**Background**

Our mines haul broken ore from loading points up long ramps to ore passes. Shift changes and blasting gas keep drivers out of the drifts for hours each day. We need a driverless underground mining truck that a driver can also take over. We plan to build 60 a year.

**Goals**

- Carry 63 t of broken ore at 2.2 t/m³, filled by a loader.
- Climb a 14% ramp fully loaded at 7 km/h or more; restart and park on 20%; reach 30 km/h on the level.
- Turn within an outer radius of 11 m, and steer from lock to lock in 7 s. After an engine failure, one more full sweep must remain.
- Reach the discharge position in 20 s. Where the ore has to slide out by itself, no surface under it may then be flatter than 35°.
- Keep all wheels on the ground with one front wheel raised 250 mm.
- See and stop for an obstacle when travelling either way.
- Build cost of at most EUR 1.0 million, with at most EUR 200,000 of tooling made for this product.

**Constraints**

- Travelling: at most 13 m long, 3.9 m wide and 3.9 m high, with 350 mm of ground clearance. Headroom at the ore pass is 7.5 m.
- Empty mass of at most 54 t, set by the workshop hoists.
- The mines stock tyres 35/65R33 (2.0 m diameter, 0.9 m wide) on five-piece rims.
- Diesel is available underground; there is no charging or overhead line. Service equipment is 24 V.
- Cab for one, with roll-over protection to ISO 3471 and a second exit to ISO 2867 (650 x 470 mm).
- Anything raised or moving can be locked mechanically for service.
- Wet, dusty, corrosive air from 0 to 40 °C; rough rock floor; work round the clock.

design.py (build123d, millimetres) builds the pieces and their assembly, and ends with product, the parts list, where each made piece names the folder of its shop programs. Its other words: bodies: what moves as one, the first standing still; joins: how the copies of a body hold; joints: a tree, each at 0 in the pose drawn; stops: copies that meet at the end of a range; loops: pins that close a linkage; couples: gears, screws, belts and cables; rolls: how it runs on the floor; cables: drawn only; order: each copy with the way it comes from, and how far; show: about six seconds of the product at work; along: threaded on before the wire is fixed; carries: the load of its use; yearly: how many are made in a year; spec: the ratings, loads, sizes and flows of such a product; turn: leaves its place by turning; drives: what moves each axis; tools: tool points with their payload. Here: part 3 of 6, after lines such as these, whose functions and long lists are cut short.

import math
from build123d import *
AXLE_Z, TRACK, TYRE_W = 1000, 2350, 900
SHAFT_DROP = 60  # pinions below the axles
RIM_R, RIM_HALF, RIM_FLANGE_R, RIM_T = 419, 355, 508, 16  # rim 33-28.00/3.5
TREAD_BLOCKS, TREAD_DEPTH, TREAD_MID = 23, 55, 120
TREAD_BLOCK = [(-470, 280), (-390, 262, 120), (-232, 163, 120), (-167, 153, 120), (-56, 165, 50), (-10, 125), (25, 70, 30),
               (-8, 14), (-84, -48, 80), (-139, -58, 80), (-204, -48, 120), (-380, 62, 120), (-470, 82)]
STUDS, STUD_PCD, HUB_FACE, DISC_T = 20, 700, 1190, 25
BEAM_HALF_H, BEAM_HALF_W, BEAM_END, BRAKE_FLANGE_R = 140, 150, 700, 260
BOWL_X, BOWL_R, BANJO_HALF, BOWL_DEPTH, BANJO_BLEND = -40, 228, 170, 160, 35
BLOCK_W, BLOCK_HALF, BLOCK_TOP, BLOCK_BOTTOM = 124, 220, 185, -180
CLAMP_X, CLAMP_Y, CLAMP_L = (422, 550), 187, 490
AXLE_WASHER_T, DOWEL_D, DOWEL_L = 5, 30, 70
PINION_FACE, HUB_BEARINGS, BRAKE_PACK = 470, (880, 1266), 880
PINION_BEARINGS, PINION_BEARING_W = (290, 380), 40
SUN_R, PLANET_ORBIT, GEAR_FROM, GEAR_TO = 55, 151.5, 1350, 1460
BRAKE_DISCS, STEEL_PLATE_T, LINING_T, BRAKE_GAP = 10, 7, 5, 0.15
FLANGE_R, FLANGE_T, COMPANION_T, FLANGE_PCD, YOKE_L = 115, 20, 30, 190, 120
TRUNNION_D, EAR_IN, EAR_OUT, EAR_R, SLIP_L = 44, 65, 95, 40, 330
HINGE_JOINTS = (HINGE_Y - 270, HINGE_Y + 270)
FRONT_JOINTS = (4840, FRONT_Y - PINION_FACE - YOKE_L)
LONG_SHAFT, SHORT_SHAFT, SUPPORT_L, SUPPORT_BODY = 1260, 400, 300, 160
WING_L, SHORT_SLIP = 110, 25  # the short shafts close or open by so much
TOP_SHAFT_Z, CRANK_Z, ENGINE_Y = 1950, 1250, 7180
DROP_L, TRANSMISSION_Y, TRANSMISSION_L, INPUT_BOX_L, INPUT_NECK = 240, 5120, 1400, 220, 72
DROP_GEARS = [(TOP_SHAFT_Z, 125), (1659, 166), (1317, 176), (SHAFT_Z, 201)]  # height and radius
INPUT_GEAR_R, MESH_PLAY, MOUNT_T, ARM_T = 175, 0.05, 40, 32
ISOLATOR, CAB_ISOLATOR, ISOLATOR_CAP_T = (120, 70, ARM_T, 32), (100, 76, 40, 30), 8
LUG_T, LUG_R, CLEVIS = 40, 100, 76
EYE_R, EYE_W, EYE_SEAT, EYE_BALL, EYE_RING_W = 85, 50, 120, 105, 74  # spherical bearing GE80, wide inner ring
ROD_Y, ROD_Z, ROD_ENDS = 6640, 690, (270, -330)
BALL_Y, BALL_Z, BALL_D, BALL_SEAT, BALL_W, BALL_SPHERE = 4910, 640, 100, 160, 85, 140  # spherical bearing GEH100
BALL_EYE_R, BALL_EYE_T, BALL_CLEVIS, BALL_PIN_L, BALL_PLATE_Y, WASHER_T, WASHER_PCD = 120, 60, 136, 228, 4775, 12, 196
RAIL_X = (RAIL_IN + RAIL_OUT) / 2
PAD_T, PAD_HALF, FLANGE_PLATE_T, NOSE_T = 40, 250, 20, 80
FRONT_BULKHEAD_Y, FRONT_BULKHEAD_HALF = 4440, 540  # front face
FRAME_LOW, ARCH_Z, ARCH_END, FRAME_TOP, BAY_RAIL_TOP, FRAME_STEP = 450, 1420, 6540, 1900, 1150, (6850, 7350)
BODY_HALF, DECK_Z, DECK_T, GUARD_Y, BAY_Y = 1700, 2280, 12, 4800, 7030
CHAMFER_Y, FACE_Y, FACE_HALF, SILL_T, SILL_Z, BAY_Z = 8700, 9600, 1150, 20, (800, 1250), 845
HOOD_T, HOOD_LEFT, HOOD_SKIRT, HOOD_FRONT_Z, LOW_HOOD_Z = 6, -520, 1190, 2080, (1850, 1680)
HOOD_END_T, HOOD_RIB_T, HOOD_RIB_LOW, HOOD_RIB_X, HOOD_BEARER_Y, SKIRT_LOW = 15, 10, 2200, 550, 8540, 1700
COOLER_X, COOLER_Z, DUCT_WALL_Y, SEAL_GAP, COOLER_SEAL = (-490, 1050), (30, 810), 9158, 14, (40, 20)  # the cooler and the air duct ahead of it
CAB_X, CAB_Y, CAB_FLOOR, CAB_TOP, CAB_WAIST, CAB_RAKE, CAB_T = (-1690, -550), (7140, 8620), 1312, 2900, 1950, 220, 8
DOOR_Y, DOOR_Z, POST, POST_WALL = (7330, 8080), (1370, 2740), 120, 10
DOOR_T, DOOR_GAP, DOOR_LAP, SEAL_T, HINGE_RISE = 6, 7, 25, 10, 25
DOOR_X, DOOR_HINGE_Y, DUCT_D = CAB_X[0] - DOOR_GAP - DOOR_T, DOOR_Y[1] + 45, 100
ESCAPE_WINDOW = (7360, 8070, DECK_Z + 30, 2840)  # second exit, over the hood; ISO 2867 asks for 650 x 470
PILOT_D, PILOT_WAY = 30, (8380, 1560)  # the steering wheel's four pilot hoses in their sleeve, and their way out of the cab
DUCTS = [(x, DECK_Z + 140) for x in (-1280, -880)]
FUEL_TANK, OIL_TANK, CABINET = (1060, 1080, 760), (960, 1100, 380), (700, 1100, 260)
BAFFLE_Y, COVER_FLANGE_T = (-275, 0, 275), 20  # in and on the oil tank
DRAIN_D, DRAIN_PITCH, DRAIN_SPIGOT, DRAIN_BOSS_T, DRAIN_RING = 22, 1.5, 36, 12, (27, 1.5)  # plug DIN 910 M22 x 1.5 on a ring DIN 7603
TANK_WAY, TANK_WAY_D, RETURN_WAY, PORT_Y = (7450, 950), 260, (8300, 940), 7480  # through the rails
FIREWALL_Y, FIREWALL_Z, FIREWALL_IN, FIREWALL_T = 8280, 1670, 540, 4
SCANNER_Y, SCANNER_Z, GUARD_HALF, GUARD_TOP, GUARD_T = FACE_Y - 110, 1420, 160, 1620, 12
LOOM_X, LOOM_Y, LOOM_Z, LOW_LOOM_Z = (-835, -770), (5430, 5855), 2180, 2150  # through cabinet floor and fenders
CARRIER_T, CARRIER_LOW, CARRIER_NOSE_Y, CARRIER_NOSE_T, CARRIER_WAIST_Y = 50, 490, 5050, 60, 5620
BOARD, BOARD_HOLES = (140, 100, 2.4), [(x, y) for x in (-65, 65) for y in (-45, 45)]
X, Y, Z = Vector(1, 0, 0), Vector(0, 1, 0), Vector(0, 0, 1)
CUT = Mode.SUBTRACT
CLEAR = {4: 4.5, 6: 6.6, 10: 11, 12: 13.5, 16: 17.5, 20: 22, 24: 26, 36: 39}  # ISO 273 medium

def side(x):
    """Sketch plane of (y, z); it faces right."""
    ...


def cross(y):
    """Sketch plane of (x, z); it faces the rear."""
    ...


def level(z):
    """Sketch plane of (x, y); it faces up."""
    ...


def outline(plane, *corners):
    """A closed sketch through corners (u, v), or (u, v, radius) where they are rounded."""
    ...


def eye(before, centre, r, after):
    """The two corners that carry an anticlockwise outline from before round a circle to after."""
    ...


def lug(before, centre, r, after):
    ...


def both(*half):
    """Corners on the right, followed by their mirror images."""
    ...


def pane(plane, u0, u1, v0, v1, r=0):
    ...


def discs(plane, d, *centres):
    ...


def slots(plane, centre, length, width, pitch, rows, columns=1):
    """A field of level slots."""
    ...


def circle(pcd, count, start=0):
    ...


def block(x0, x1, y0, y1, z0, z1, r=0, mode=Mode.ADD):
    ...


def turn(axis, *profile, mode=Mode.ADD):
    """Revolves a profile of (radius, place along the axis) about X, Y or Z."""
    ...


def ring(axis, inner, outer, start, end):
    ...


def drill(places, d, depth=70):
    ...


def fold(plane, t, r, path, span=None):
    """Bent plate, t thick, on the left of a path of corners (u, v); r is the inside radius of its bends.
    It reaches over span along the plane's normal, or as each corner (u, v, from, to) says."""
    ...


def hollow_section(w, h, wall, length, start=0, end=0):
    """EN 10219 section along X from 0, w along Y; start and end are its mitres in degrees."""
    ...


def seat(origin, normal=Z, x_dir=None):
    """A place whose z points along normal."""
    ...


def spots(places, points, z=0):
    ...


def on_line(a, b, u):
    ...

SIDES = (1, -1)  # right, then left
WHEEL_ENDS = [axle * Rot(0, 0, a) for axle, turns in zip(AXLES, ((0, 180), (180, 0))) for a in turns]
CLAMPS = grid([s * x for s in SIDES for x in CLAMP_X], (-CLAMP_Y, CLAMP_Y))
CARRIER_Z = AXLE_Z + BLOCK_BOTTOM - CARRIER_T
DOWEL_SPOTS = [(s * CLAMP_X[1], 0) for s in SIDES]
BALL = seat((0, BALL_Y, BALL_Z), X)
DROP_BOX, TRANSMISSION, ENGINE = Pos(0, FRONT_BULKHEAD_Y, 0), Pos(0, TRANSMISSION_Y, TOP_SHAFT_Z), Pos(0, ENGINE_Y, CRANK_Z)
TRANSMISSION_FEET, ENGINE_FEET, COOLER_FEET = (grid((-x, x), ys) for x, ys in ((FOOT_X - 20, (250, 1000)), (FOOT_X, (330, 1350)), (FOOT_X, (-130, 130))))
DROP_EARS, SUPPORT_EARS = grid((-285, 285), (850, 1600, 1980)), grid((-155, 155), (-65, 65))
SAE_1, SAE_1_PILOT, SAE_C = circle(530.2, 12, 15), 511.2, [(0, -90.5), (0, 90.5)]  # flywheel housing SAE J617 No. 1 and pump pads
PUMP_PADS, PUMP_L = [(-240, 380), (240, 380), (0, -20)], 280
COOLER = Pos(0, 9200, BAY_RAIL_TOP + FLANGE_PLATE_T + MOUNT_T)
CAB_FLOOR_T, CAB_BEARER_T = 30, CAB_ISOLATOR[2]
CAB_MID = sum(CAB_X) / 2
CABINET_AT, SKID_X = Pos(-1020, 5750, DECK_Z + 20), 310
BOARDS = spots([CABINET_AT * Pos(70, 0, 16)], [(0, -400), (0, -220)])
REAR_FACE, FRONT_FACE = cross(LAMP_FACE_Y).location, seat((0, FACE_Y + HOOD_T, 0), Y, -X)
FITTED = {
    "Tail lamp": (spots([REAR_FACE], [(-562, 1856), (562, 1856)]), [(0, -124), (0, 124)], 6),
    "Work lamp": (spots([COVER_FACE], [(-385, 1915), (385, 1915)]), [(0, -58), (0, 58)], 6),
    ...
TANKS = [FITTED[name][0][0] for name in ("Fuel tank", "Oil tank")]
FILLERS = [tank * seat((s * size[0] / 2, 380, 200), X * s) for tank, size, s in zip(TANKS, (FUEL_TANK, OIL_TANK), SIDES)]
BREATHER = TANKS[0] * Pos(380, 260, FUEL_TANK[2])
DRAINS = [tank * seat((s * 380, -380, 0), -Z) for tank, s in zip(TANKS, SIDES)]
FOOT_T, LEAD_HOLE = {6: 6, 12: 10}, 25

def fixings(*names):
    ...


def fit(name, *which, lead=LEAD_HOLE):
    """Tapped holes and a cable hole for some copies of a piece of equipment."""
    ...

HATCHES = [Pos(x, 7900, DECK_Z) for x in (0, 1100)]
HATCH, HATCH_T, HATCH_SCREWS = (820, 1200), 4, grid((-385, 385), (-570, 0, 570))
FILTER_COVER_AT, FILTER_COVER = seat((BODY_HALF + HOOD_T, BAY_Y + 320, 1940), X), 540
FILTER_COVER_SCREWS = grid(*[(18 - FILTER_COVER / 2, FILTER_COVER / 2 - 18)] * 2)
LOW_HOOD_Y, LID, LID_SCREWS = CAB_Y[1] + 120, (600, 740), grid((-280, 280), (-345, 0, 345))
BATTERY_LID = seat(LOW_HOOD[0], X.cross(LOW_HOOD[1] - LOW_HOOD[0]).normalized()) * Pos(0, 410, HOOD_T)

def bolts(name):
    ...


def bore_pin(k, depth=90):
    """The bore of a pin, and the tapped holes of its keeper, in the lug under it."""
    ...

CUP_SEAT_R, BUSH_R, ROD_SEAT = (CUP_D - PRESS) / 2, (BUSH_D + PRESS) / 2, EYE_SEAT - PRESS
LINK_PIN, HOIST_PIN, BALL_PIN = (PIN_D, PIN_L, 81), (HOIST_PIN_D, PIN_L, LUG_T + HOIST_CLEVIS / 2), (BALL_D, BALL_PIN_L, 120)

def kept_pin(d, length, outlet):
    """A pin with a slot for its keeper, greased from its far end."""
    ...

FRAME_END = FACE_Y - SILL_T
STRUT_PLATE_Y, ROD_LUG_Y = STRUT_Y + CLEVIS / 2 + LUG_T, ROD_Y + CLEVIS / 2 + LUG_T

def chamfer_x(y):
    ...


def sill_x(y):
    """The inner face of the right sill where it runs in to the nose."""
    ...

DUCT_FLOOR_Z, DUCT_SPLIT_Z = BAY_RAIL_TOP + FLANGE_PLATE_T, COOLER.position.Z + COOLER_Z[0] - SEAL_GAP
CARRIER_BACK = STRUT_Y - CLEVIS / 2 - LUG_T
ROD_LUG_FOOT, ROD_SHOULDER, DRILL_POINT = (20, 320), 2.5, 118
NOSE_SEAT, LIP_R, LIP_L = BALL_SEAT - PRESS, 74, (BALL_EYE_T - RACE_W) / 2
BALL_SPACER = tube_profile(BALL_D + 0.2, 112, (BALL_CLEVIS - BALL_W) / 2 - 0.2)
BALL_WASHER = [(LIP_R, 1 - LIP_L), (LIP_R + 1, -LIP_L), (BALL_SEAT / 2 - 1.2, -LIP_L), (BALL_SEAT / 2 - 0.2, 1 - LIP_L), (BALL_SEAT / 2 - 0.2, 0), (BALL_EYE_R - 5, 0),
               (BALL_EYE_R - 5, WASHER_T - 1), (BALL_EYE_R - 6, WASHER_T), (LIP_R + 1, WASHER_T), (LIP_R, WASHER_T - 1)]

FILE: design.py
def make_carrier_tie():
    """Holds the webs where the arms turn in."""
    with BuildPart() as tie:
        extrude(pane(cross(CARRIER_WAIST_Y + LUG_T), LUG_T / 2 - RAIL_X, RAIL_X - LUG_T / 2, CARRIER_LOW, CARRIER_Z - 90), LUG_T)
    return tie.part


def make_carrier_beam():
    with BuildPart() as beam:
        extrude(pane(cross(CARRIER_BACK + LUG_T), LUG_T / 2 - RAIL_X, RAIL_X - LUG_T / 2, CARRIER_LOW, CARRIER_Z), LUG_T)
        bore_pin(10)
        bore_pin(11)
    return beam.part

def make_carrier_shelf():
    edge, front = RAIL_X + LUG_T, STRUT_PLATE_Y + 15
    with BuildPart() as shelf:
        extrude(outline(level(CARRIER_LOW - LUG_T), (-edge, CARRIER_BACK - 20), (edge, CARRIER_BACK - 20), (edge, front, 20), (ROD_LUG_FOOT[1] + 15, front, 20),
                        (ROD_LUG_FOOT[1] + 15, ROD_LUG_Y + 20, 20), (ROD_LUG_FOOT[0] - 20, ROD_LUG_Y + 20, 20), (-200, front, 60), (-edge, front, 20)), LUG_T)
    return shelf.part


def make_carrier_rod_lug():
    a, b = ROD_LUG_FOOT
    with BuildPart() as plate:
        extrude(outline(cross(ROD_LUG_Y), (a, CARRIER_LOW), (b, CARRIER_LOW), *lug((b, CARRIER_LOW + 100, 100), (ROD_ENDS[0], ROD_Z), LUG_R, (a, CARRIER_LOW + 100))), LUG_T)
        bore_pin(12)
    return plate.part


def make_carrier_rib():
    with BuildPart() as rib:
        block(-LUG_T / 2, LUG_T / 2, STRUT_PLATE_Y, ROD_Y - CLEVIS / 2 - LUG_T, CARRIER_LOW, CARRIER_LOW + 100)
    return rib.part


def make_cross_rod(bored=True):
    """Each race is pressed past a chamfer, down to the shoulder that the boring tool's point leaves."""
    half, r, floor = (ROD_ENDS[0] - ROD_ENDS[1]) / 2, ROD_SEAT / 2, ROD_SHOULDER - EYE_W / 2
    drilled = r - 0.2
    lip = drilled - ROD_SHOULDER * math.tan(math.radians(DRILL_POINT / 2))
    with BuildPart() as rod:
        extrude(outline(level(-EYE_W / 2), *lug((half - 170, -40, 100), (half, 0), EYE_R + 10, (half - 170, 40, 100)),
                        *lug((170 - half, 40, 100), (-half, 0), EYE_R + 10, (170 - half, -40, 100))), EYE_W)
        drill([(-half, 0), (half, 0)], 2 * r - 14)
        for x in (-half, half) if bored else ():
            revolve(outline(Plane.XZ.moved(Pos(x, 0, 0)), (0, -EYE_W / 2), (lip, -EYE_W / 2), (drilled, floor), (r, floor), (r, EYE_W / 2 - 1), (r + 1, EYE_W / 2), (0, EYE_W / 2)),
                    Axis((x, 0, 0), Z), mode=CUT)
    return rod.part


def make_ball_housing():
    """The eye on the carrier's nose. Its pin lies across the truck, so that pull, braking and weight all load the bearing radially."""
    with BuildPart() as housing:
        extrude(outline(side(-BALL_EYE_T / 2), *lug((CARRIER_NOSE_Y, CARRIER_Z - 5), (BALL_Y, BALL_Z), BALL_EYE_R, (CARRIER_NOSE_Y, CARRIER_LOW - 5))), BALL_EYE_T)
        drill([BALL], NOSE_SEAT)
        drill(bolts("Ball washer")[:4], 12, 90)
    return housing.part


def make_ball_spacer():
    with BuildPart() as spacer:
        turn(Z, *BALL_SPACER)
    return spacer.part


def make_ball_pin():
    with BuildPart() as pin:
        kept_pin(*BALL_PIN)
    return pin.part


def make_ball_washer():
    """One on each side holds the race in the eye."""
    with BuildPart() as washer:
        turn(Z, *BALL_WASHER)
        drill(circle(WASHER_PCD, 4, 45), CLEAR[12])
    return washer.part


# ================================================================ cab
CAB_ROOF_Z = CAB_TOP - CAB_T
CAB_POST, CAB_BEAM = (POST, POST, POST_WALL, CAB_ROOF_Z - POST - CAB_FLOOR), (POST, POST, POST_WALL, CAB_X[1] - CAB_X[0] - 2 * CAB_T)
CAB_FRONT = [(CAB_Y[1], CAB_FLOOR), (CAB_Y[1], CAB_WAIST), (CAB_Y[1] - CAB_RAKE, CAB_ROOF_Z - 4)]
SCREEN_UP = Vector(0, -CAB_RAKE, CAB_FRONT[2][1] - CAB_WAIST).normalized()
SCREEN = Plane((CAB_MID, CAB_Y[1], CAB_WAIST), -X, -X.cross(SCREEN_UP))
SCREEN_WINDOW, REAR_WINDOW = (-470, 470, 90, 830), (CAB_MID - 420, CAB_MID + 420, 2520, 2760)
DOOR_WINDOW = (DOOR_Y[0] + 70, DOOR_Y[1] - 70, 2000, DOOR_Z[1] - 60)
GLASS_LAP, GLASS_T = 20, 8


def quarter_window(plane, grow=0):
    front = [(on_line(*(c[::-1] for c in CAB_FRONT[1:]), z) - 70 + grow, z) for z in (DOOR_WINDOW[2] - grow, DOOR_WINDOW[3] + grow)]
    rear = DOOR_Y[1] + 160 - grow
    return outline(plane, *((*c, 30 + grow) for c in ((rear, front[0][1]), *front, (rear, front[1][1]))))


def door_outline(plane, grow=0):
    return pane(plane, DOOR_Y[0] - grow, DOOR_Y[1] + grow, DOOR_Z[0] - grow, DOOR_Z[1] + grow, 60 + grow)


def escape_outline(x, grow=0):
    y0, y1, z0, z1 = ESCAPE_WINDOW
    return pane(side(x), y0 - grow, y1 + grow, z0 - grow, z1 + grow, 75 + grow)


def cab_side(x):
    extrude(outline(side(x), (CAB_Y[0], CAB_FLOOR), *CAB_FRONT[:2], (CAB_FRONT[2][0], CAB_ROOF_Z), (CAB_Y[0], CAB_ROOF_Z)), CAB_T)
    extrude(quarter_window(side(x)), CAB_T, mode=CUT)


def make_cab_floor():
    with BuildPart() as floor:
        block(*CAB_X, CAB_Y[0] - 105, CAB_Y[1] + 105, CAB_FLOOR - CAB_FLOOR_T, CAB_FLOOR)
        drill(bolts("Cab"), CLEAR[36])
        drill(fixings("Seat"), 12)
        drill(fixings("Pedal"), 6, 20)
    return floor.part


def make_cab_door_side():
    with BuildPart() as wall:
        cab_side(CAB_X[0])
        extrude(door_outline(side(CAB_X[0])), CAB_T, mode=CUT)
        drill(fixings("Door hinge", "Door switch"), 6, 20)
    return wall.part


def make_cab_inner_side():
    with BuildPart() as wall:
        cab_side(CAB_X[1] - CAB_T)
        extrude(escape_outline(CAB_X[1] - CAB_T), CAB_T, mode=CUT)
        fit("Junction box", 1, lead=40)
        drill([side(CAB_X[1]).location * Pos(*PILOT_WAY)], PILOT_D + 2, 20)
    return wall.part


def make_cab_rear():
    face = cross(CAB_Y[0] + CAB_T)
    with BuildPart() as wall:
        extrude(pane(face, CAB_X[0] + CAB_T, CAB_X[1] - CAB_T, CAB_FLOOR, CAB_ROOF_Z), CAB_T)
        extrude(pane(face, *REAR_WINDOW, 50), CAB_T, mode=CUT)
        drill(spots([face.location], DUCTS), DUCT_D + 2)
    return wall.part


def make_cab_front():
    with BuildPart() as wall:
        fold(side(0), CAB_T, 20, CAB_FRONT, (CAB_X[0] + CAB_T, CAB_X[1] - CAB_T))
        extrude(pane(SCREEN, *SCREEN_WINDOW, 50), -CAB_T, mode=CUT)
    return wall.part


def make_cab_roof():
    front = CAB_FRONT[2][0]
    with BuildPart() as roof:
        fold(side(0), CAB_T, 20, [(CAB_Y[0] - 20, CAB_ROOF_Z), (front + 60, CAB_ROOF_Z), (front + 170, CAB_ROOF_Z - 50)], (CAB_X[0] - 10, CAB_X[1] + 10))
        fit("Antenna")
        fit("Beacon")
    return roof.part


def make_cab_post():
    with BuildPart() as post:
        hollow_section(*CAB_POST)
    return post.part


def make_cab_beam():
    with BuildPart() as beam:
        hollow_section(*CAB_BEAM)
    return beam.part


POST_Y = (CAB_Y[0] + CAB_T + POST / 2, DOOR_Y[1] + 30 + POST / 2)
POSTS = [seat((x, y, CAB_FLOOR), X, Z) for y in POST_Y for x in (CAB_X[0] + CAB_T + POST / 2, CAB_X[1] - CAB_T - POST / 2)]
CAB_BEAMS = [Pos(CAB_X[0] + CAB_T, y, CAB_ROOF_Z - POST / 2) for y in POST_Y]


def make_console():
    with BuildPart() as console:
        fold(side(0), 6, 12, [(CAB_Y[1] - CAB_T, 1900), (8240, 1900), (8240, 1760)], (CAB_X[0] + CAB_T, CAB_X[1] - CAB_T))
        fit("Display")
        fit("Tip lever")
        fit("Steering column", lead=PILOT_D + 30)
        fit("Stop button", 3)
        fit("Button panel")
    return console.part


def make_door():
    face = side(DOOR_X)
    with BuildPart() as door:
        extrude(door_outline(face, DOOR_LAP), DOOR_T)
        extrude(pane(face, *DOOR_WINDOW, 50), DOOR_T, mode=CUT)
        extrude(pane(Plane(FITTED["Door latch"][0][0]), -32, 162, -17, 17, 3), -DOOR_T, mode=CUT)
        drill(fixings("Door latch"), 6, 20)
    return door.part


def make_door_flag():
    """It reaches in through the doorway and stands 8 from the face of the door switch."""
    z = FITTED["Door switch"][0][0].position.Z
    with BuildPart() as flag:
        extrude(pane(cross(DOOR_Y[0] + 13), DOOR_X + DOOR_T, DOOR_X + DOOR_T + 47, z - 32, z + 32), 6)
    return flag.part


def glass(plane, u0, u1, v0, v1):
    with BuildPart() as sheet:
        extrude(pane(plane, u0 - GLASS_LAP, u1 + GLASS_LAP, v0 - GLASS_LAP, v1 + GLASS_LAP, 50 + GLASS_LAP), GLASS_T)
    return sheet.part


def make_windscreen():
    return glass(SCREEN, *SCREEN_WINDOW)


def make_rear_glass():
    return glass(cross(CAB_Y[0]), *REAR_WINDOW)


def make_side_glass():
    return glass(side(DOOR_X - GLASS_T), *DOOR_WINDOW)


# The escape pane is not bonded. A rubber section grips wall and pane; when its filler strip is pulled out by the ring, the pane is pushed out by hand.
ESCAPE_X, ESCAPE_WEB, ESCAPE_LIP, ESCAPE_LIP_T, FILLER_W = CAB_X[1] - CAB_T, 10, 8, 7, 6


def escape_band(x, t, outer, inner):
    with BuildPart(mode=Mode.PRIVATE) as band:
        extrude(escape_outline(x, outer), t)
        extrude(escape_outline(x, inner), t, mode=CUT)
    return band.part


def make_escape_glass():
    with BuildPart() as sheet:
        extrude(escape_outline(ESCAPE_X, -ESCAPE_WEB), GLASS_T)
    return sheet.part


def make_escape_rubber():
    inside, edge = ESCAPE_X - ESCAPE_LIP_T, (FILLER_W - ESCAPE_WEB) / 2
    with BuildPart() as rubber:
        add(escape_band(ESCAPE_X, CAB_T, 0, -ESCAPE_WEB))
        add([escape_band(x, ESCAPE_LIP_T, ESCAPE_LIP, -ESCAPE_WEB - ESCAPE_LIP) for x in (inside, CAB_X[1])])
        add(escape_band(inside, ESCAPE_LIP_T - 2, edge, edge - FILLER_W), mode=CUT)
    return rubber.part


def make_escape_strip():
    inside, edge, (y0, y1, _, top) = ESCAPE_X - ESCAPE_LIP_T, (FILLER_W - ESCAPE_WEB) / 2, ESCAPE_WINDOW
    with BuildPart() as strip:
        add(escape_band(inside - 1, ESCAPE_LIP_T - 1, edge, edge - FILLER_W))
        for d, mode in ((60, Mode.ADD), (46, CUT)):
            extrude(discs(side(inside - 0.5), d, ((y0 + y1) / 2, top + edge - 31)), -5, mode=mode)
    return strip.part


def make_quarter_glass():
    with BuildPart() as sheet:
        extrude(quarter_window(side(0), GLASS_LAP), GLASS_T)
    return sheet.part


# ================================================================ hoods and covers
HOOD_ROOF = DECK_Z - HOOD_T


def make_engine_hood():
    flank, opening = side(BODY_HALF), FILTER_COVER / 2 - 30
    with BuildPart() as hood:
        fold(cross(CHAMFER_Y), HOOD_T, 25, [(BODY_HALF + HOOD_T, HOOD_SKIRT), (BODY_HALF + HOOD_T, DECK_Z), (HOOD_LEFT - HOOD_T, DECK_Z), (HOOD_LEFT - HOOD_T, SKIRT_LOW)],
             (0, CHAMFER_Y - BAY_Y - HOOD_END_T))
        extrude(slots(flank, (8150, 1920), 440, 34, 46, 11, 2), HOOD_T, mode=CUT)
        extrude(pane(Plane(FILTER_COVER_AT), -opening, opening, -opening, opening, 50), -HOOD_T, mode=CUT)
        for place in HATCHES:
            extrude(pane(Plane(place), 50 - HATCH[0] / 2, HATCH[0] / 2 - 50, 60 - HATCH[1] / 2, HATCH[1] / 2 - 60, 50), -HOOD_T, mode=CUT)
        drill([*bolts("Hatch"), *bolts("Filter cover")], 6, 20)
        drill(bolts("Hood")[:3], CLEAR[12], 20)
    return hood.part


def make_hood_end():
    """It carries the rear edge of the roof and the left skirt, and is bolted to both bay walls."""
    left, right, leg = HOOD_LEFT - 80, BODY_HALF + HOOD_T, HOOD_LEFT + 25
    with BuildPart() as end:
        extrude(outline(cross(BAY_Y + HOOD_END_T), (left, SKIRT_LOW, 15), (leg, SKIRT_LOW), (leg, HOOD_RIB_LOW, 25), (right, HOOD_RIB_LOW), (right, DECK_Z, 31), (left, DECK_Z, 15)), HOOD_END_T)
        drill(bolts("Hood end"), 12)
    return end.part


def make_hood_bearer():
    """It spans the roof ahead of the hatches."""
    with BuildPart() as bearer:
        extrude(outline(cross(HOOD_BEARER_Y), (HOOD_LEFT, HOOD_RIB_LOW), (BODY_HALF, HOOD_RIB_LOW), (BODY_HALF, HOOD_ROOF, 26), (HOOD_LEFT, HOOD_ROOF, 26)), HOOD_RIB_T)
    return bearer.part


def make_hood_rib():
    """It carries the walkway between the hatches."""
    with BuildPart() as rib:
        block(HOOD_RIB_X - HOOD_RIB_T / 2, HOOD_RIB_X + HOOD_RIB_T / 2, BAY_Y + HOOD_END_T, HOOD_BEARER_Y - HOOD_RIB_T, HOOD_RIB_LOW, HOOD_ROOF)
    return rib.part


def make_duct_wall():
    """It closes the hood round the cooler, so that the fans draw only through the grilles and no warm air comes back."""
    left, right, low = COOLER_X[0] - SEAL_GAP, COOLER_X[1] + SEAL_GAP, DUCT_SPLIT_Z + 4
    top, roof = COOLER.position.Z + COOLER_Z[1] + SEAL_GAP, on_line((CHAMFER_Y, HOOD_ROOF), (FACE_Y, HOOD_FRONT_Z), DUCT_WALL_Y)
    sill, flank = sill_x(DUCT_WALL_Y) - 4, chamfer_x(DUCT_WALL_Y)
    with BuildPart() as wall:
        extrude(outline(cross(DUCT_WALL_Y), (HOOD_LEFT, low), (left, low), (left, top), (right, top), (right, low), (sill, low), (sill, SILL_Z[1] + 4), (flank, SILL_Z[1] + 4),
                        (flank, roof), (HOOD_LEFT, roof)), HOOD_T)
    return wall.part


def make_hatch():
    """It has louvres and two hand holds."""
    with BuildPart() as hatch:
        block(-HATCH[0] / 2, HATCH[0] / 2, -HATCH[1] / 2, HATCH[1] / 2, 0, HATCH_T, 30)
        extrude(slots(level(0), (0, 0), 500, 24, 70, 9), HATCH_T, mode=CUT)
        extrude(slots(level(0), (0, 0), 130, 45, 800, 2), HATCH_T, mode=CUT)
        drill(HATCH_SCREWS, CLEAR[6])
    return hatch.part


def make_filter_cover():
    """The air cleaner's element is drawn out behind it."""
    half = FILTER_COVER / 2
    with BuildPart() as cover:
        block(-half, half, -half, half, 0, HATCH_T, 20)
        extrude(slots(level(0), (0, half - 90), 130, 45, 0, 1), HATCH_T, mode=CUT)
        drill(FILTER_COVER_SCREWS, CLEAR[6])
    return cover.part


def make_nose_hood():
    face, slope = Plane(FRONT_FACE), Vector(0, FACE_Y - CHAMFER_Y, HOOD_FRONT_Z - HOOD_ROOF)
    brow = Plane((0, CHAMFER_Y, HOOD_ROOF), X, X.cross(slope))
    with BuildPart() as hood:
        fold(side(0), HOOD_T, 25, [(CHAMFER_Y, HOOD_ROOF, HOOD_LEFT, BODY_HALF - 1), (FACE_Y, HOOD_FRONT_Z, HOOD_LEFT, FACE_HALF), (FACE_Y, HOOD_SKIRT, HOOD_LEFT, FACE_HALF)])
        extrude(slots(face, (-315, 1859), 460, 34, 46, 8, 3), -HOOD_T, mode=CUT)
        extrude(slots(face, (-640, 1606), 385, 34, 46, 3, 2), -HOOD_T, mode=CUT)
        extrude(slots(brow, (315, 675), 210, 34, 46, 7, 6), HOOD_T, mode=CUT)
        extrude(pane(face, -GUARD_HALF - 22, GUARD_HALF + 22, HOOD_SKIRT - 30, GUARD_TOP + 22, 10), -HOOD_T, mode=CUT)
        fit("Head lamp", 2, 3)
        drill(bolts("Hood")[3:6], CLEAR[12], 20)
    return hood.part


def make_battery_hood():
    edge = HOOD_LEFT - HOOD_T
    with BuildPart() as hood:
        fold(side(0), HOOD_T, 25, [(LOW_HOOD_Y, LOW_HOOD_Z[0], 1 - chamfer_x(LOW_HOOD_Y), edge), (FACE_Y, LOW_HOOD_Z[1], -FACE_HALF, edge), (FACE_Y, HOOD_SKIRT, -FACE_HALF, edge)])
        fit("Head lamp", 0, 1)
        fit("Camera", 1)
        drill(bolts("Hood")[6:], CLEAR[12], 20)
        extrude(pane(Plane(BATTERY_LID), 40 - LID[0] / 2, LID[0] / 2 - 40, 50 - LID[1] / 2, LID[1] / 2 - 50, 50), -HOOD_T, mode=CUT)
        drill(bolts("Battery lid"), 6, 20)
    return hood.part


def make_battery_lid():
    with BuildPart() as lid:
        block(-LID[0] / 2, LID[0] / 2, -LID[1] / 2, LID[1] / 2, 0, HOOD_T, 30)
        drill(LID_SCREWS, CLEAR[6])
    return lid.part


def corner_plane(s):
    way = Vector(s * (FACE_HALF - BODY_HALF), FACE_Y - CHAMFER_Y, 0)
    return Plane((s * BODY_HALF, CHAMFER_Y, 0), way.normalized() * s, way.cross(Z).normalized() * s), way.length


def make_right_corner_panel():
    plane, length = corner_plane(1)
    with BuildPart() as panel:
        extrude(outline(plane, (0, HOOD_SKIRT), (length, HOOD_SKIRT), (length, HOOD_FRONT_Z), (0, HOOD_ROOF)), HOOD_T)
        extrude(slots(plane, (length - 270, 1660), 420, 34, 46, 16), HOOD_T, mode=CUT)
    return panel.part


def make_left_corner_panel():
    plane, length = corner_plane(-1)
    start = length * (LOW_HOOD_Y - CHAMFER_Y) / (FACE_Y - CHAMFER_Y)
    with BuildPart() as panel:
        extrude(outline(plane, (-start, HOOD_SKIRT), (-length, HOOD_SKIRT), (-length, LOW_HOOD_Z[1]), (-start, LOW_HOOD_Z[0])), HOOD_T)
    return panel.part


def make_hood_cheek():
    """The left wall of the air duct; the leads of the lamps pass under its notch."""
    edge, low = SILL_Z[1] + 10, DUCT_FLOOR_Z + HOOD_T + 4
    with BuildPart() as panel:
        extrude(outline(side(HOOD_LEFT - HOOD_T), (CHAMFER_Y, SKIRT_LOW), (CHAMFER_Y + 300, edge), (DUCT_WALL_Y - 40, edge), (DUCT_WALL_Y + 4, DUCT_SPLIT_Z + 4), (DUCT_WALL_Y + 4, low + 20),
                        (DUCT_WALL_Y + 24, low), (FRAME_END - 4, low), (FRAME_END - 4, edge), (FACE_Y + HOOD_T, edge), (FACE_Y + HOOD_T, HOOD_FRONT_Z + 4, 30), (CHAMFER_Y, DECK_Z)), HOOD_T)
        extrude(pane(side(HOOD_LEFT), 9395, 9465, low - 30, low + 50, 15), -HOOD_T, mode=CUT)
    return panel.part


def make_centre_cover():
    half = [(620, DECK_Z), (520, DECK_Z), (450, DECK_Z + 70)]
    with BuildPart() as cover:
        fold(cross(BAY_Y), HOOD_T, 10, both(*half)[::-1], (0, BAY_Y - 4640))
        extrude(slots(level(DECK_Z + 70), (0, 5800), 560, 24, 90, 12), HOOD_T, mode=CUT)
        drill(bolts("Centre cover"), CLEAR[12], 20)
    return cover.part


# ================================================================ tanks and cabinet
TANK_T = 6


def tank_base(name, size):
    block(-size[0] / 2 - 10, size[0] / 2 + 10, -size[1] / 2 - 65, size[1] / 2 + 65, 0, FOOT_T[12], 20)
    drill(FITTED[name][1], CLEAR[12])
    drill([FITTED[name][0][0].inverse() * drain for drain in DRAINS], DRAIN_SPIGOT + 0.5)


def tank_shell(size):
    w, l, h = size
    fold(cross(l / 2), TANK_T, 30, [(w / 2, FOOT_T[12]), (w / 2, h), (-w / 2, h), (-w / 2, FOOT_T[12])], (0, l))


def tank_end(size):
    w, _, h = size
    extrude(outline(cross(TANK_T / 2), *both((w / 2 - 2, FOOT_T[12]), (w / 2 - 2, h - 2, 34))), TANK_T)


def tank_ports(k, ports, bore):
    local = TANKS[k].inverse()
    drill([local * seat(port, X) for port in ports], bore, 20)
    drill([local * FILLERS[k], local * BREATHER], 50, 20)


FUEL_PORTS = [(TANKS[0].position.X - FUEL_TANK[0] / 2, PORT_Y + u, TANK_WAY[1] - 40) for u in (-30, 30)]
OIL_WALL = TANKS[1].position.X + OIL_TANK[0] / 2
OIL_PORTS = [*((OIL_WALL, TANK_WAY[0] + u, BAY_Z + 50) for u in (-65, 0, 65)), (OIL_WALL, RETURN_WAY[0] - 15, RETURN_WAY[1] - 15)]  # three suctions, then the return
CLEANING_HOLE = (-60, 60, -100, 100, 30)
DRAIN_BOSS = [(0, -FOOT_T[12]), (DRAIN_SPIGOT / 2 - 1, -FOOT_T[12]), (DRAIN_SPIGOT / 2, 1 - FOOT_T[12]), (DRAIN_SPIGOT / 2, 0), (25, 0), (25, DRAIN_BOSS_T - 1),
              (24, DRAIN_BOSS_T), (0, DRAIN_BOSS_T)]
OIL_VENT, EMERGENCY_PORT = (OIL_WALL, 7340, BAY_Z + OIL_TANK[2] - 52), (OIL_WALL, 7800, BAY_Z + 50)


def make_fuel_tank_base():
    with BuildPart() as base:
        tank_base("Fuel tank", FUEL_TANK)
    return base.part


def make_fuel_tank_shell():
    with BuildPart() as shell:
        tank_shell(FUEL_TANK)
        tank_ports(0, FUEL_PORTS, 14)
    return shell.part


def make_fuel_tank_end():
    with BuildPart() as end:
        tank_end(FUEL_TANK)
    return end.part


def make_oil_tank_base():
    with BuildPart() as base:
        tank_base("Oil tank", OIL_TANK)
    return base.part


def make_oil_tank_shell():
    with BuildPart() as shell:
        tank_shell(OIL_TANK)
        tank_ports(1, OIL_PORTS, 50)
        local = TANKS[1].inverse()
        drill([local * seat(port, X) for port in (OIL_VENT, EMERGENCY_PORT)], 19, 20)
        extrude(pane(Plane(local * FITTED["Tank cover"][0][0]), *CLEANING_HOLE), -TANK_T - COVER_FLANGE_T, mode=CUT)
    return shell.part


def make_cover_flange():
    """It is welded round the cleaning hole; the cover's screws end blind in it."""
    with BuildPart() as flange:
        block(-95, 95, -133, 133, -COVER_FLANGE_T, 0, 25)
        extrude(pane(level(0), *CLEANING_HOLE), -COVER_FLANGE_T, mode=CUT)
        drill(FITTED["Tank cover"][1], 6, 14)
    return flange.part


def make_drain_boss():
    """Its spigot ends flush with the inside of the base; the plug's ring seals on its turned face."""
    with BuildPart() as boss:
        turn(Z, *DRAIN_BOSS)
        Hole(DRAIN_D / 2)
    return boss.part


def make_oil_tank_end():
    with BuildPart() as end:
        tank_end(OIL_TANK)
    return end.part


def make_suction_cover():
    """A tunnel over the suction ports; it draws slowly from the far side of the tank, so that no vortex forms."""
    wall, start, top = OIL_TANK[0] / 2 - TANK_T, -OIL_TANK[1] / 2, 110
    with BuildPart() as cover:
        fold(side(0), TANK_T, 12, [(start, top), (start + 255, top), (start + 255, FOOT_T[12])], (wall - 600, wall))
    return cover.part


def make_oil_baffle():
    """Welded to base, sides and top, it stays them against the breather's pressure. The oil winds through windows on alternate sides;
    air and the last oil pass at the clipped corners."""
    wall, low, top, clip = OIL_TANK[0] / 2 - TANK_T, FOOT_T[12], OIL_TANK[2] - TANK_T, 45
    with BuildPart() as baffle:
        extrude(outline(cross(TANK_T / 2), *both((wall - clip / 2, low), (wall, low + clip / 2), (wall, top - clip), (wall - clip, top))), TANK_T)
        extrude(pane(cross(TANK_T / 2), 70 - wall, 330 - wall, low + 50, top - 70, 60), TANK_T, mode=CUT)
    return baffle.part


BAFFLES = [TANKS[1] * Pos(0, y, 0) * Rot(0, 0, 180 * k) for k, y in enumerate(BAFFLE_Y)]


def make_firewall():
    """It shuts the fuel tank off from the exhaust filter ahead and the turbine above."""
    path = [(FIREWALL_Y + 65, BAY_Z), (FIREWALL_Y, BAY_Z), (FIREWALL_Y, FIREWALL_Z), (BAY_Y, FIREWALL_Z), (BAY_Y, FIREWALL_Z + 70)]
    with BuildPart() as wall:
        fold(side(0), FIREWALL_T, 6, path[::-1], (FIREWALL_IN, BODY_HALF - SILL_T - 5))
        drill(bolts("Firewall"), CLEAR[12], 10)
    return wall.part


def make_firewall_side():
    with BuildPart() as wall:
        extrude(pane(side(FIREWALL_IN - FIREWALL_T), BAY_Y + 20, FIREWALL_Y + FIREWALL_T, BAY_Z + 150, FIREWALL_Z + FIREWALL_T, 10), FIREWALL_T)
    return wall.part


def tank_ends(name, size):
    return [FITTED[name][0][0] * Pos(0, s * (size[1] + TANK_T) / 2, 0) for s in SIDES]


def make_cabinet_tray():
    w, l, h = CABINET
    with BuildPart() as tray:
        fold(cross(l / 2), 6, 12, [(-w / 2, h - 10), (-w / 2, 0), (w / 2, 0), (w / 2, h - 10)], (0, l))
        local = CABINET_AT.inverse()
        drill([local * place for place in (*fixings("Controller", "Navigation computer", "Terminal rail", "Fuse box"), *bolts("Cabinet lid"))], 6, 15)
        drill([local * place for place in spots(BOARDS, BOARD_HOLES)], 4, 20)
        x, y, _ = CABINET_AT.position
        block(LOOM_X[0] - x, LOOM_X[1] - x, LOOM_Y[0] - y, LOOM_Y[1] - y, 0, 6, 20, CUT)
    return tray.part


def make_cabinet_end():
    w, _, h = CABINET
    with BuildPart() as end:
        extrude(outline(cross(3), *both((w / 2 - 6, 6, 14), (w / 2 - 6, h - 16))), 6)
    return end.part


def make_cabinet_rim():
    w, l, h = CABINET
    with BuildPart() as rim:
        block(6 - w / 2, w / 2 - 6, -l / 2, l / 2, h - 16, h - 10)
        block(36 - w / 2, w / 2 - 36, 30 - l / 2, l / 2 - 30, h - 16, h - 10, 10, CUT)
    return rim.part


def make_cabinet_lid():
    w, l, h = CABINET
    with BuildPart() as lid:
        fold(cross(l / 2), 4, 6, [(w / 2 + 4, h - 55), (w / 2 + 4, h), (-w / 2 - 4, h), (-w / 2 - 4, h - 55)], (0, l))
        drill([CABINET_AT.inverse() * place for place in bolts("Cabinet lid")], CLEAR[6], 15)
    return lid.part


def make_cabinet_skid():
    with BuildPart() as skid:
        block(-30, 30, -CABINET[1] / 2 - 50, CABINET[1] / 2 + 50, -20, 0, 10)
        drill([(0, s * (CABINET[1] / 2 + 25)) for s in SIDES], CLEAR[12])
    return skid.part


def make_stop_board():
    with BuildPart() as board:
        block(-BOARD[0] / 2, BOARD[0] / 2, -BOARD[1] / 2, BOARD[1] / 2, 0, BOARD[2])
        drill(BOARD_HOLES, 4.3)
    return board.part


# ================================================================ bought: wheels
def make_tyre():
    """35/65R33 with two rows of hooked blocks."""
    half, base = TYRE_W / 2, AXLE_Z - TREAD_DEPTH
    outside = [(RIM_R, RIM_HALF), (RIM_FLANGE_R + 5, RIM_HALF), (690, half + 14, 350), (830, half - 12), (base - 35, half - 22), (base, 220)]
    inside = [(RIM_R, RIM_HALF - 40), (RIM_FLANGE_R, RIM_HALF - 40), (690, half - 22, 300), (base - 45, half - 70, 110)]
    crown = [(base - 20, 200), (850, half - 30), (850, half - 6), (AXLE_Z - 26, half - 6, 35), (AXLE_Z, 150)]

    def whole(half_profile):
        return [*half_profile, *((c[0], -c[1], *c[2:]) for c in reversed(half_profile))]

    with BuildPart() as tread_block:
        turn(X, *whole(crown))
        extrude(outline(level(700), *((c[0], c[1] - TREAD_MID, *c[2:]) for c in TREAD_BLOCK)), 320, mode=Mode.INTERSECT)
    rows = [tread_block.part.rotate(Axis.X, -math.degrees(TREAD_MID / AXLE_Z)).rotate(Axis.Z, a) for a in (0, 180)]
    with BuildPart() as tyre:
        turn(X, *whole(outside), *whole(inside)[::-1])
        add([row.rotate(Axis.X, 360 * k / TREAD_BLOCKS, transform=True) for row in rows for k in range(TREAD_BLOCKS)], clean=False)
    return tyre.part


def make_rim():
    face, well = HUB_FACE - TRACK / 2, RIM_R - RIM_T
    with BuildPart() as rim:
        turn(X, (well, -RIM_HALF - 30), (RIM_FLANGE_R, -RIM_HALF - 30, 12), (RIM_FLANGE_R, -RIM_HALF, 12), (RIM_R, -RIM_HALF), (RIM_R, RIM_HALF + 30), (RIM_R - 8, RIM_HALF + 30),
             (RIM_R - 8, RIM_HALF + 45), (RIM_R, RIM_HALF + 45), (RIM_R, RIM_HALF + 58), (well - 8, RIM_HALF + 58), (well - 8, RIM_HALF + 15), (well, RIM_HALF),
             (well, face + DISC_T), (311, face + DISC_T), (311, face), (well, face))
        drill(spots([side(face).location], circle(STUD_PCD, STUDS)), CLEAR[24], 30)
    return rim.part


def make_side_ring():
    with BuildPart() as flange:
        turn(X, (RIM_R, RIM_HALF), (RIM_FLANGE_R, RIM_HALF, 12), (RIM_FLANGE_R, RIM_HALF + 30, 12), (RIM_R, RIM_HALF + 30))
    return flange.part


def make_lock_ring():
    with BuildPart() as lock:
        ring(X, RIM_R - 8, RIM_R + 22, RIM_HALF + 30, RIM_HALF + 45)
    return lock.part


# ================================================================ bought: drive axle, its pinion toward +y
def make_axle_housing():
    neck = [(360, 142), (275, 142, 150), (BOWL_X, 360, 280), (-360, 170)]
    with BuildPart() as banjo:
        extrude(outline(cross(BANJO_HALF), *neck, *((c[0], -c[1], *c[2:]) for c in reversed(neck))), 2 * BANJO_HALF)
        rims = [edge for face in banjo.faces().filter_by(Axis.Y) for edge in face.edges()]
        fillet([edge for edge in rims if abs(edge.center().X) < neck[0][0] - 1], BANJO_BLEND)
    with BuildPart() as housing:
        extrude(pane(side(-BEAM_END), -BEAM_HALF_W, BEAM_HALF_W, -BEAM_HALF_H, BEAM_HALF_H, 30), 2 * BEAM_END)
        add(banjo.part)
        for s in SIDES:
            turn(X, *((r, s * x) for r, x in ((0, BEAM_END), (BRAKE_FLANGE_R, BEAM_END), (BRAKE_FLANGE_R, 740), (140, 740), (140, HUB_BEARINGS[0]), (120, HUB_BEARINGS[0]),
                                               (120, HUB_BEARINGS[1]), (110, HUB_BEARINGS[1]), (110, 1340), (0, 1340))))
            for x in CLAMP_X:
                block(s * x - BLOCK_W / 2, s * x + BLOCK_W / 2, -BLOCK_HALF, BLOCK_HALF, BLOCK_BOTTOM, BLOCK_TOP, 10)
                for y in (BLOCK_HALF, 62 - BLOCK_HALF):
                    extrude(pane(cross(y), s * x - 38, s * x + 38, -90, 122, 20), 62, mode=CUT)
        drill(CLAMPS, CLEAR[36], 200)
        drill([(x, y, z) for x, y in DOWEL_SPOTS for z in (BLOCK_TOP, BLOCK_BOTTOM)], DOWEL_D + 0.1, DOWEL_L / 2 + 3)
        turn(X, *((r, x) for r, x in ((0, -1340), (55, -1340), (55, -700), (105, -650), (105, 650), (55, 700), (55, 1340), (0, 1340))), mode=CUT)
        extrude(discs(cross(BANJO_HALF), 500, (BOWL_X, 0)), 2 * BANJO_HALF - 20, mode=CUT)
        extrude(discs(cross(0), 2 * BOWL_R - 24, (BOWL_X, 0)), BANJO_HALF, mode=CUT)
    return housing.part


def make_axle_bowl():
    radius = (BOWL_R ** 2 + BOWL_DEPTH ** 2) / (2 * BOWL_DEPTH)
    with BuildPart() as bowl:
        with Locations(Pos(BOWL_X, radius - BANJO_HALF - BOWL_DEPTH, 0) * Rot(90, 0, 0)):
            Sphere(radius)
            Sphere(radius - 12, mode=CUT)
        split(bisect_by=cross(-BANJO_HALF))
    return bowl.part


def make_pinion_housing():
    with BuildPart() as nose:
        extrude(discs(cross(BANJO_HALF + 25), 540, (BOWL_X, 0)), 25)
        loft([discs(cross(BANJO_HALF + 25), 460, (BOWL_X, 0)), discs(cross(300), 250, (0, -SHAFT_DROP))])
        extrude(discs(cross(PINION_FACE - 50), 200, (0, -SHAFT_DROP)), PINION_FACE - 350)
        loft([discs(cross(BANJO_HALF), 450, (BOWL_X, 0)), discs(cross(265), 270, (-12, -40))], mode=CUT)
        extrude(discs(cross(PINION_FACE), 160, (0, -SHAFT_DROP)), PINION_FACE - BANJO_HALF, mode=CUT)
    return nose.part


def companion(face, way):
    """A shaft flange whose face lies at y = face and looks along way."""
    turn(Y, (0, face), (FLANGE_R, face), (FLANGE_R, face - way * COMPANION_T), (0, face - way * COMPANION_T))
    drill(spots([cross(face).location], circle(FLANGE_PCD, 4, 45)), 16, COMPANION_T)


def make_pinion():
    with BuildPart() as pinion:
        turn(Y, (0, 135), (55, 135), (70, 205), (45, 225), (45, PINION_FACE), (0, PINION_FACE))
        companion(PINION_FACE, 1)
    return pinion.part


def make_pinion_bearing():
    with BuildPart() as bearing:
        ring(Y, 45.1, 80, 0, PINION_BEARING_W)
    return bearing.part


def make_differential():
    with BuildPart() as case:
        turn(X, (45, -280), (70, -280), (70, -170), (130, -125), (220, -125), (220, -71), (130, -55), (120, -55), (120, 130), (70, 170), (70, 280), (45, 280))
    return case.part


def make_differential_bearing():
    with BuildPart() as bearing:
        ring(X, 70.1, 105, 232, 280)
    return bearing.part


def make_half_shaft():
    with BuildPart() as shaft:
        turn(X, (0, 10), (45, 10), (45, GEAR_FROM), (SUN_R, GEAR_FROM), (SUN_R, GEAR_TO), (0, GEAR_TO))
    return shaft.part


def make_hub():
    a, b = HUB_BEARINGS
    with BuildPart() as hub:
        turn(X, (180, a), (215, a), (215, 1050), (300, HUB_FACE - 40), (385, HUB_FACE - 40), (385, HUB_FACE), (310, HUB_FACE), (310, 1490), (290, 1490), (290, b + 8),
             (180, b + 8), (180, b - 76), (168, b - 76), (168, a + 76), (180, a + 76))
        extrude(discs(side(HUB_FACE), 24, *circle(STUD_PCD, STUDS)), 56)
    return hub.part

def make_hub_cone():
    """Inner ring and rollers of a tapered roller bearing 240 x 360 x 76."""
    with BuildPart() as cone:
        turn(X, (120, 0), (150, 0), (170, 12), (155, 76), (120, 76))
    return cone.part


def make_hub_cup():
    with BuildPart() as cup:
        turn(X, (170.1, 12), (180, 12), (180, 76), (155.1, 76))
    return cup.part


def make_ring_gear():
    with BuildPart() as gear:
        turn(X, (110, HUB_BEARINGS[1]), (150, HUB_BEARINGS[1]), (150, 1285), (283, 1285), (283, GEAR_TO + 10), (248, GEAR_TO + 10), (248, 1315), (150, 1315), (150, 1340), (110, 1340))
    return gear.part


def make_planet():
    with BuildPart() as planet:
        ring(X, 35, PLANET_ORBIT - SUN_R - 2 * MESH_PLAY, GEAR_FROM, GEAR_TO)
    return planet.part


def make_planet_carrier():
    with BuildPart() as carrier:
        turn(X, (0, 1480), (289, 1480), (289, 1490), (310, 1490), (310, 1520, 8), (130, 1520), (110, 1550, 10), (0, 1550))
        extrude(discs(side(GEAR_FROM), 70, *circle(2 * PLANET_ORBIT, 3)), 1480 - GEAR_FROM)
        extrude(discs(side(1520), 24, *circle(570, 18)), 12)
    return carrier.part


def make_brake_housing():
    with BuildPart() as housing:
        turn(X, (140, 740), (340, 740, 10), (340, 1040, 10), (250, 1040), (250, 1010), (320, 1010), (320, 760), (140, 760))
    return housing.part


def make_brake_springs():
    with BuildPart() as springs:
        ring(X, 235, 310, 760, 764)
        extrude(discs(side(764), 64, *circle(544, 12)), 66)
        extrude(discs(side(764), 36, *circle(544, 12)), 66, mode=CUT)
    return springs.part


def make_brake_piston():
    with BuildPart() as piston:
        ring(X, 228, 320, 830, BRAKE_PACK)
    return piston.part


def make_brake_plate():
    with BuildPart() as plate:
        ring(X, 232, 320, 0, STEEL_PLATE_T)
    return plate.part


def make_brake_disc():
    with BuildPart() as disc:
        ring(X, 215, 305, 0, LINING_T)
    return disc.part


def make_face_seal():
    with BuildPart() as seal:
        ring(X, 215.2, 250, 1012, 1040)
    return seal.part


BRAKE_PITCH = STEEL_PLATE_T + LINING_T + 2 * BRAKE_GAP
HUB_BEARING_PLACES = [end * place for end in WHEEL_ENDS for place in (Pos(HUB_BEARINGS[0], 0, 0), Pos(HUB_BEARINGS[1], 0, 0) * Rot(0, 0, 180))]


# ================================================================ bought: cardan shafts
def yoke(ear_plane):
    """Two ears about the joint's centre at the origin, opening toward +y."""
    for way in SIDES:
        extrude(outline(ear_plane.offset(way * (EAR_IN + EAR_OUT) / 2), (-100, -EAR_R), *eye((-100, -EAR_R), (0, 0), EAR_R, (-100, EAR_R)), (-100, EAR_R)), (EAR_OUT - EAR_IN) / 2, both=True)
    extrude(pane(ear_plane, -100, -78, -EAR_R, EAR_R), EAR_OUT, both=True)
    drill([ear_plane.location], TRUNNION_D + 0.1, 100)


FLAT_EARS, UPRIGHT_EARS = Plane.YZ, Plane((0, 0, 0), Y, Z)


def make_flange_yoke():
    with BuildPart() as part:
        yoke(FLAT_EARS)
        extrude(discs(cross(FLANGE_T - YOKE_L), 2 * FLANGE_R), FLANGE_T)
        drill(spots([cross(-YOKE_L).location], circle(FLANGE_PCD, 4, 45)), CLEAR[16], FLANGE_T)
    return part.part


def make_cross():
    with BuildPart() as part:
        extrude(discs(side(0), TRUNNION_D), EAR_OUT, both=True)
        extrude(discs(level(0), TRUNNION_D), EAR_OUT, both=True)
        extrude(discs(cross(0), 90), 24, both=True)
    return part.part


def make_slip_sleeve():
    with BuildPart() as part:
        yoke(UPRIGHT_EARS)
        turn(Y, (0, -100), (62, -100), (62, -SLIP_L), (40.05, -SLIP_L), (40.05, -105), (0, -105))
    return part.part


def make_slip_spline():
    with BuildPart() as part:
        yoke(UPRIGHT_EARS)
        extrude(discs(cross(-100), 80), SLIP_L - 100)
    return part.part


def make_long_shaft():
    joint, parts = LONG_SHAFT / 2 - YOKE_L, (make_flange_yoke(), make_cross())
    with BuildPart() as tube_yoke:
        yoke(UPRIGHT_EARS)
    with BuildPart() as shaft:
        for a in (0, 180):
            with Locations(Rot(0, 0, a) * Pos(0, -joint, 0)):
                add(parts)
                add(tube_yoke.part, rotation=(0, 0, 180))
            with Locations(Rot(0, 0, a) * Pos(0, -joint, 0)):
                Cylinder(TRUNNION_D / 2 + 1, 2 * EAR_OUT)
                Cylinder(TRUNNION_D / 2 + 1, 2 * EAR_OUT, rotation=(0, 90, 0))
        ring(Y, 52, 62, 100 - joint, joint - 100)
    return shaft.part


def wing_joint():
    """A flange at y = 0 and a joint with wing bearings, 55 from its face; the far yoke ends at WING_L."""
    extrude(discs(cross(FLANGE_T), 2 * FLANGE_R), FLANGE_T)
    drill(spots([cross(0).location], circle(FLANGE_PCD, 4, 45)), CLEAR[16], FLANGE_T)
    for s in SIDES:
        block(*sorted((s * 58, s * 100)), FLANGE_T, 85, -36, 36)
        block(-36, 36, 25, 90, *sorted((s * 58, s * 100)))
    block(-36, 36, 90, WING_L, -100, 100)
    extrude(discs(side(0), TRUNNION_D, (55, 0)), 60, both=True)
    extrude(discs(level(0), TRUNNION_D + 2, (0, 55)), 60, both=True)


def make_short_shaft():
    with BuildPart() as half:
        wing_joint()
        ring(Y, 40.05, 62, WING_L, SHORT_SHAFT - WING_L - SHORT_SLIP)
    return half.part


def make_short_spline():
    with BuildPart() as half:
        wing_joint()
        extrude(discs(cross(WING_L), 80), 2 * WING_L + SHORT_SLIP - SHORT_SHAFT)
    return half.part


def make_support_housing():
    face = cross(SUPPORT_BODY / 2)
    with BuildPart() as housing:
        extrude(pane(face, -185, 185, -100, 100, 30), 30)
        extrude(discs(face, 190), SUPPORT_BODY)
        drill([face.location], 90.1, 200)
        drill(spots([face.location], SUPPORT_EARS), CLEAR[20])
    return housing.part


def make_support_shaft():
    with BuildPart() as shaft:
        extrude(discs(cross(0), 90), SUPPORT_L / 2, both=True)
        for way in SIDES:
            companion(way * SUPPORT_L / 2, way)
    return shaft.part


# ================================================================ bought: engine and gearboxes
def feet(points, z, inner, bore=ISOLATOR[1], reach=60):
    """Mounting arms from the case out to the rubber mounts."""
    for x, y in points:
        block(*sorted((math.copysign(inner, x), x + math.copysign(reach, x))), y - 60, y + 60, z, z + ARM_T)
    drill([(x, y, z) for x, y in points], bore)


def make_drop_box():
    low, high = DROP_GEARS[3][0], DROP_GEARS[0][0]

    def case(plane, wall):
        return outline(plane, *both((235 - wall, low - 235 + wall, 220 - wall), (235 - wall, high + 165 - wall, 150 - wall)))

    with BuildPart() as box:
        extrude(case(cross(DROP_L), 0), DROP_L)
        for x, z in DROP_EARS:
            extrude(pane(cross(35), *sorted((math.copysign(200, x), x + math.copysign(40, x))), z - 45, z + 45, 15), 35)
        extrude(case(cross(DROP_L - 25), 20), DROP_L - 50, mode=CUT)
        drill(spots([cross(DROP_L / 2).location], [(0, z) for z, _ in DROP_GEARS[1:]]), 90.1, DROP_L)
        drill([cross(DROP_L / 2).location * Pos(0, low)], 130.1, DROP_L)
        extrude(discs(cross(DROP_L), 70, (160, low + 130)), -55)  # actuator of the differential's lock
        drill([cross(DROP_L).location * Pos(0, high)], 90.1, DROP_L - 10)
        drill(spots([cross(0).location], DROP_EARS), CLEAR[24], 40)
    return box.part


def gear(r, width, start, end, middle):
    r -= MESH_PLAY
    turn(Y, (0, start), (45, start), (45, middle - width / 2), (r, middle - width / 2), (r, middle + width / 2), (45, middle + width / 2), (45, end), (0, end))


def make_drop_input():
    with BuildPart() as shaft:
        gear(DROP_GEARS[0][1], 110, 12, DROP_L + 40, DROP_L / 2)
        companion(DROP_L + 40, 1)
    return shaft.part


def make_upper_idler():
    with BuildPart() as shaft:
        gear(DROP_GEARS[1][1], 110, 0, DROP_L, DROP_L / 2)
    return shaft.part


def make_lower_idler():
    with BuildPart() as shaft:
        gear(DROP_GEARS[2][1], 110, 0, DROP_L, DROP_L / 2)
    return shaft.part


STUB_FACES = HINGE_JOINTS[1] + YOKE_L - FRONT_BULKHEAD_Y, FRONT_JOINTS[0] - YOKE_L - FRONT_BULKHEAD_Y
STUB_MID, STUB_REACH = sum(STUB_FACES) / 2, (STUB_FACES[1] - STUB_FACES[0]) / 2


def make_drop_output():
    """The last gear is the case of the differential between the axles."""
    r, a, b = DROP_GEARS[3][1] - MESH_PLAY, STUB_MID - 60, STUB_MID + 60
    with BuildPart() as case:
        turn(Y, (45.05, 0), (65, 0), (65, 28), (135, 28), (135, 65), (r, 65), (r, 175), (135, 175), (135, 190), (65, 190), (65, DROP_L), (45.05, DROP_L),
             (45.05, b), (115, b), (115, a), (45.05, a))
    return case.part


def make_drop_stub():
    """A side gear of the differential, with its shaft and flange."""
    with BuildPart() as shaft:
        turn(Y, (0, 20), (55, 20), (95, 50), (95, 60), (45, 60), (45, STUB_REACH), (0, STUB_REACH))
        companion(STUB_REACH, 1)
    return shaft.part


def make_transmission():
    end = TRANSMISSION_L - 45
    with BuildPart() as case:
        turn(Y, (0, 45), (150, 45), (255, 200), (255, 1000), (305, 1080), (305, end - 40), (150, end), (0, end))
        block(-200, 200, 300, 980, -380, -150, 30)
        for y in (350, 550, 750):
            ring(Y, 250, 272, y, y + 25)
        feet(TRANSMISSION_FEET, FRAME_TOP + FLANGE_PLATE_T + MOUNT_T - TOP_SHAFT_Z, 240)
        turn(Y, (0, 0), (45.05, 0), (45.05, 90), (140, 90), (232, 215), (232, 1010), (282, 1090), (282, end - 55), (45.05, end - 30), (45.05, end + 5), (0, end + 5), mode=CUT)
    return case.part


def make_converter():
    with BuildPart() as shaft:
        turn(Y, (0, 400), (45, 400), (45, 1100), (265, 1100, 70), (265, 1280, 70), (45, 1280), (45, TRANSMISSION_L), (0, TRANSMISSION_L))
        companion(TRANSMISSION_L, 1)
    return shaft.part


def make_planetary_drum():
    with BuildPart() as drum:
        turn(Y, (0, 0), (45, 0), (45, 240), (215, 240), (215, 980), (46, 980), (46, 900), (175, 900), (175, 700), (46, 700), (46, 620), (175, 620), (175, 399), (0, 399))
        companion(0, -1)
    return drum.part


INPUT_MID = -INPUT_NECK - 67


def make_input_gearbox():
    """Its spigot centres it in the flywheel housing; the neck leaves room for all twelve bolts."""
    rise, depth = TOP_SHAFT_Z - CRANK_Z, INPUT_BOX_L - INPUT_NECK

    def case(plane, wall):
        return outline(plane, *both((215 - wall, -215 + wall, 190 - wall), (215 - wall, rise + 215 - wall, 190 - wall)))

    with BuildPart() as box:
        extrude(case(cross(-INPUT_NECK), 0), depth)
        pilot = SAE_1_PILOT / 2 - 0.05
        turn(Y, (45.05, -INPUT_NECK), (210, -INPUT_NECK), (210, -20), (290, -20), (290, 0), (pilot, 0), (pilot, 7), (pilot - 1, 8), (pilot - 12, 8), (pilot - 12, 0), (45.05, 0))
        extrude(pane(cross(60 - INPUT_BOX_L), -345, 345, PUMP_PADS[0][1] - 125, PUMP_PADS[0][1] + 125, 60), 60)
        extrude(case(cross(INPUT_MID), 20), 50, both=True, mode=CUT)
        drill(spots([cross(-INPUT_NECK).location], [(0, 0), (0, rise / 2)]), 90.1, depth - 8)
        drill([cross(-INPUT_BOX_L).location * Pos(0, rise)], 90.1, depth - 4)
        drill(spots([cross(0).location], SAE_1), CLEAR[12], 20)
        drill([ENGINE.inverse() * place for place in bolts("Pump")], 16, 54)
    return box.part


def make_input_gear():
    with BuildPart() as shaft:
        gear(INPUT_GEAR_R, 90, 10 - INPUT_BOX_L, 20, INPUT_MID)
        with BuildSketch(cross(70)):
            RegularPolygon(38, 6, major_radius=False)  # spline
        extrude(amount=50)
    return shaft.part


def make_input_idler():
    with BuildPart() as shaft:
        gear(INPUT_GEAR_R, 90, 10 - INPUT_BOX_L, -INPUT_NECK, INPUT_MID)
    return shaft.part


def make_input_top_gear():
    face = TRANSMISSION_Y + TRANSMISSION_L + SHORT_SHAFT - ENGINE_Y
    with BuildPart() as shaft:
        gear(INPUT_GEAR_R, 90, face, -INPUT_NECK - 6, INPUT_MID)
        companion(face, -1)
    return shaft.part


CYLINDERS, ENGINE_L = [(0, 330 + 200 * k) for k in range(6)], 1500
TURBO_Y, TURBO = 1000, (390, 640)
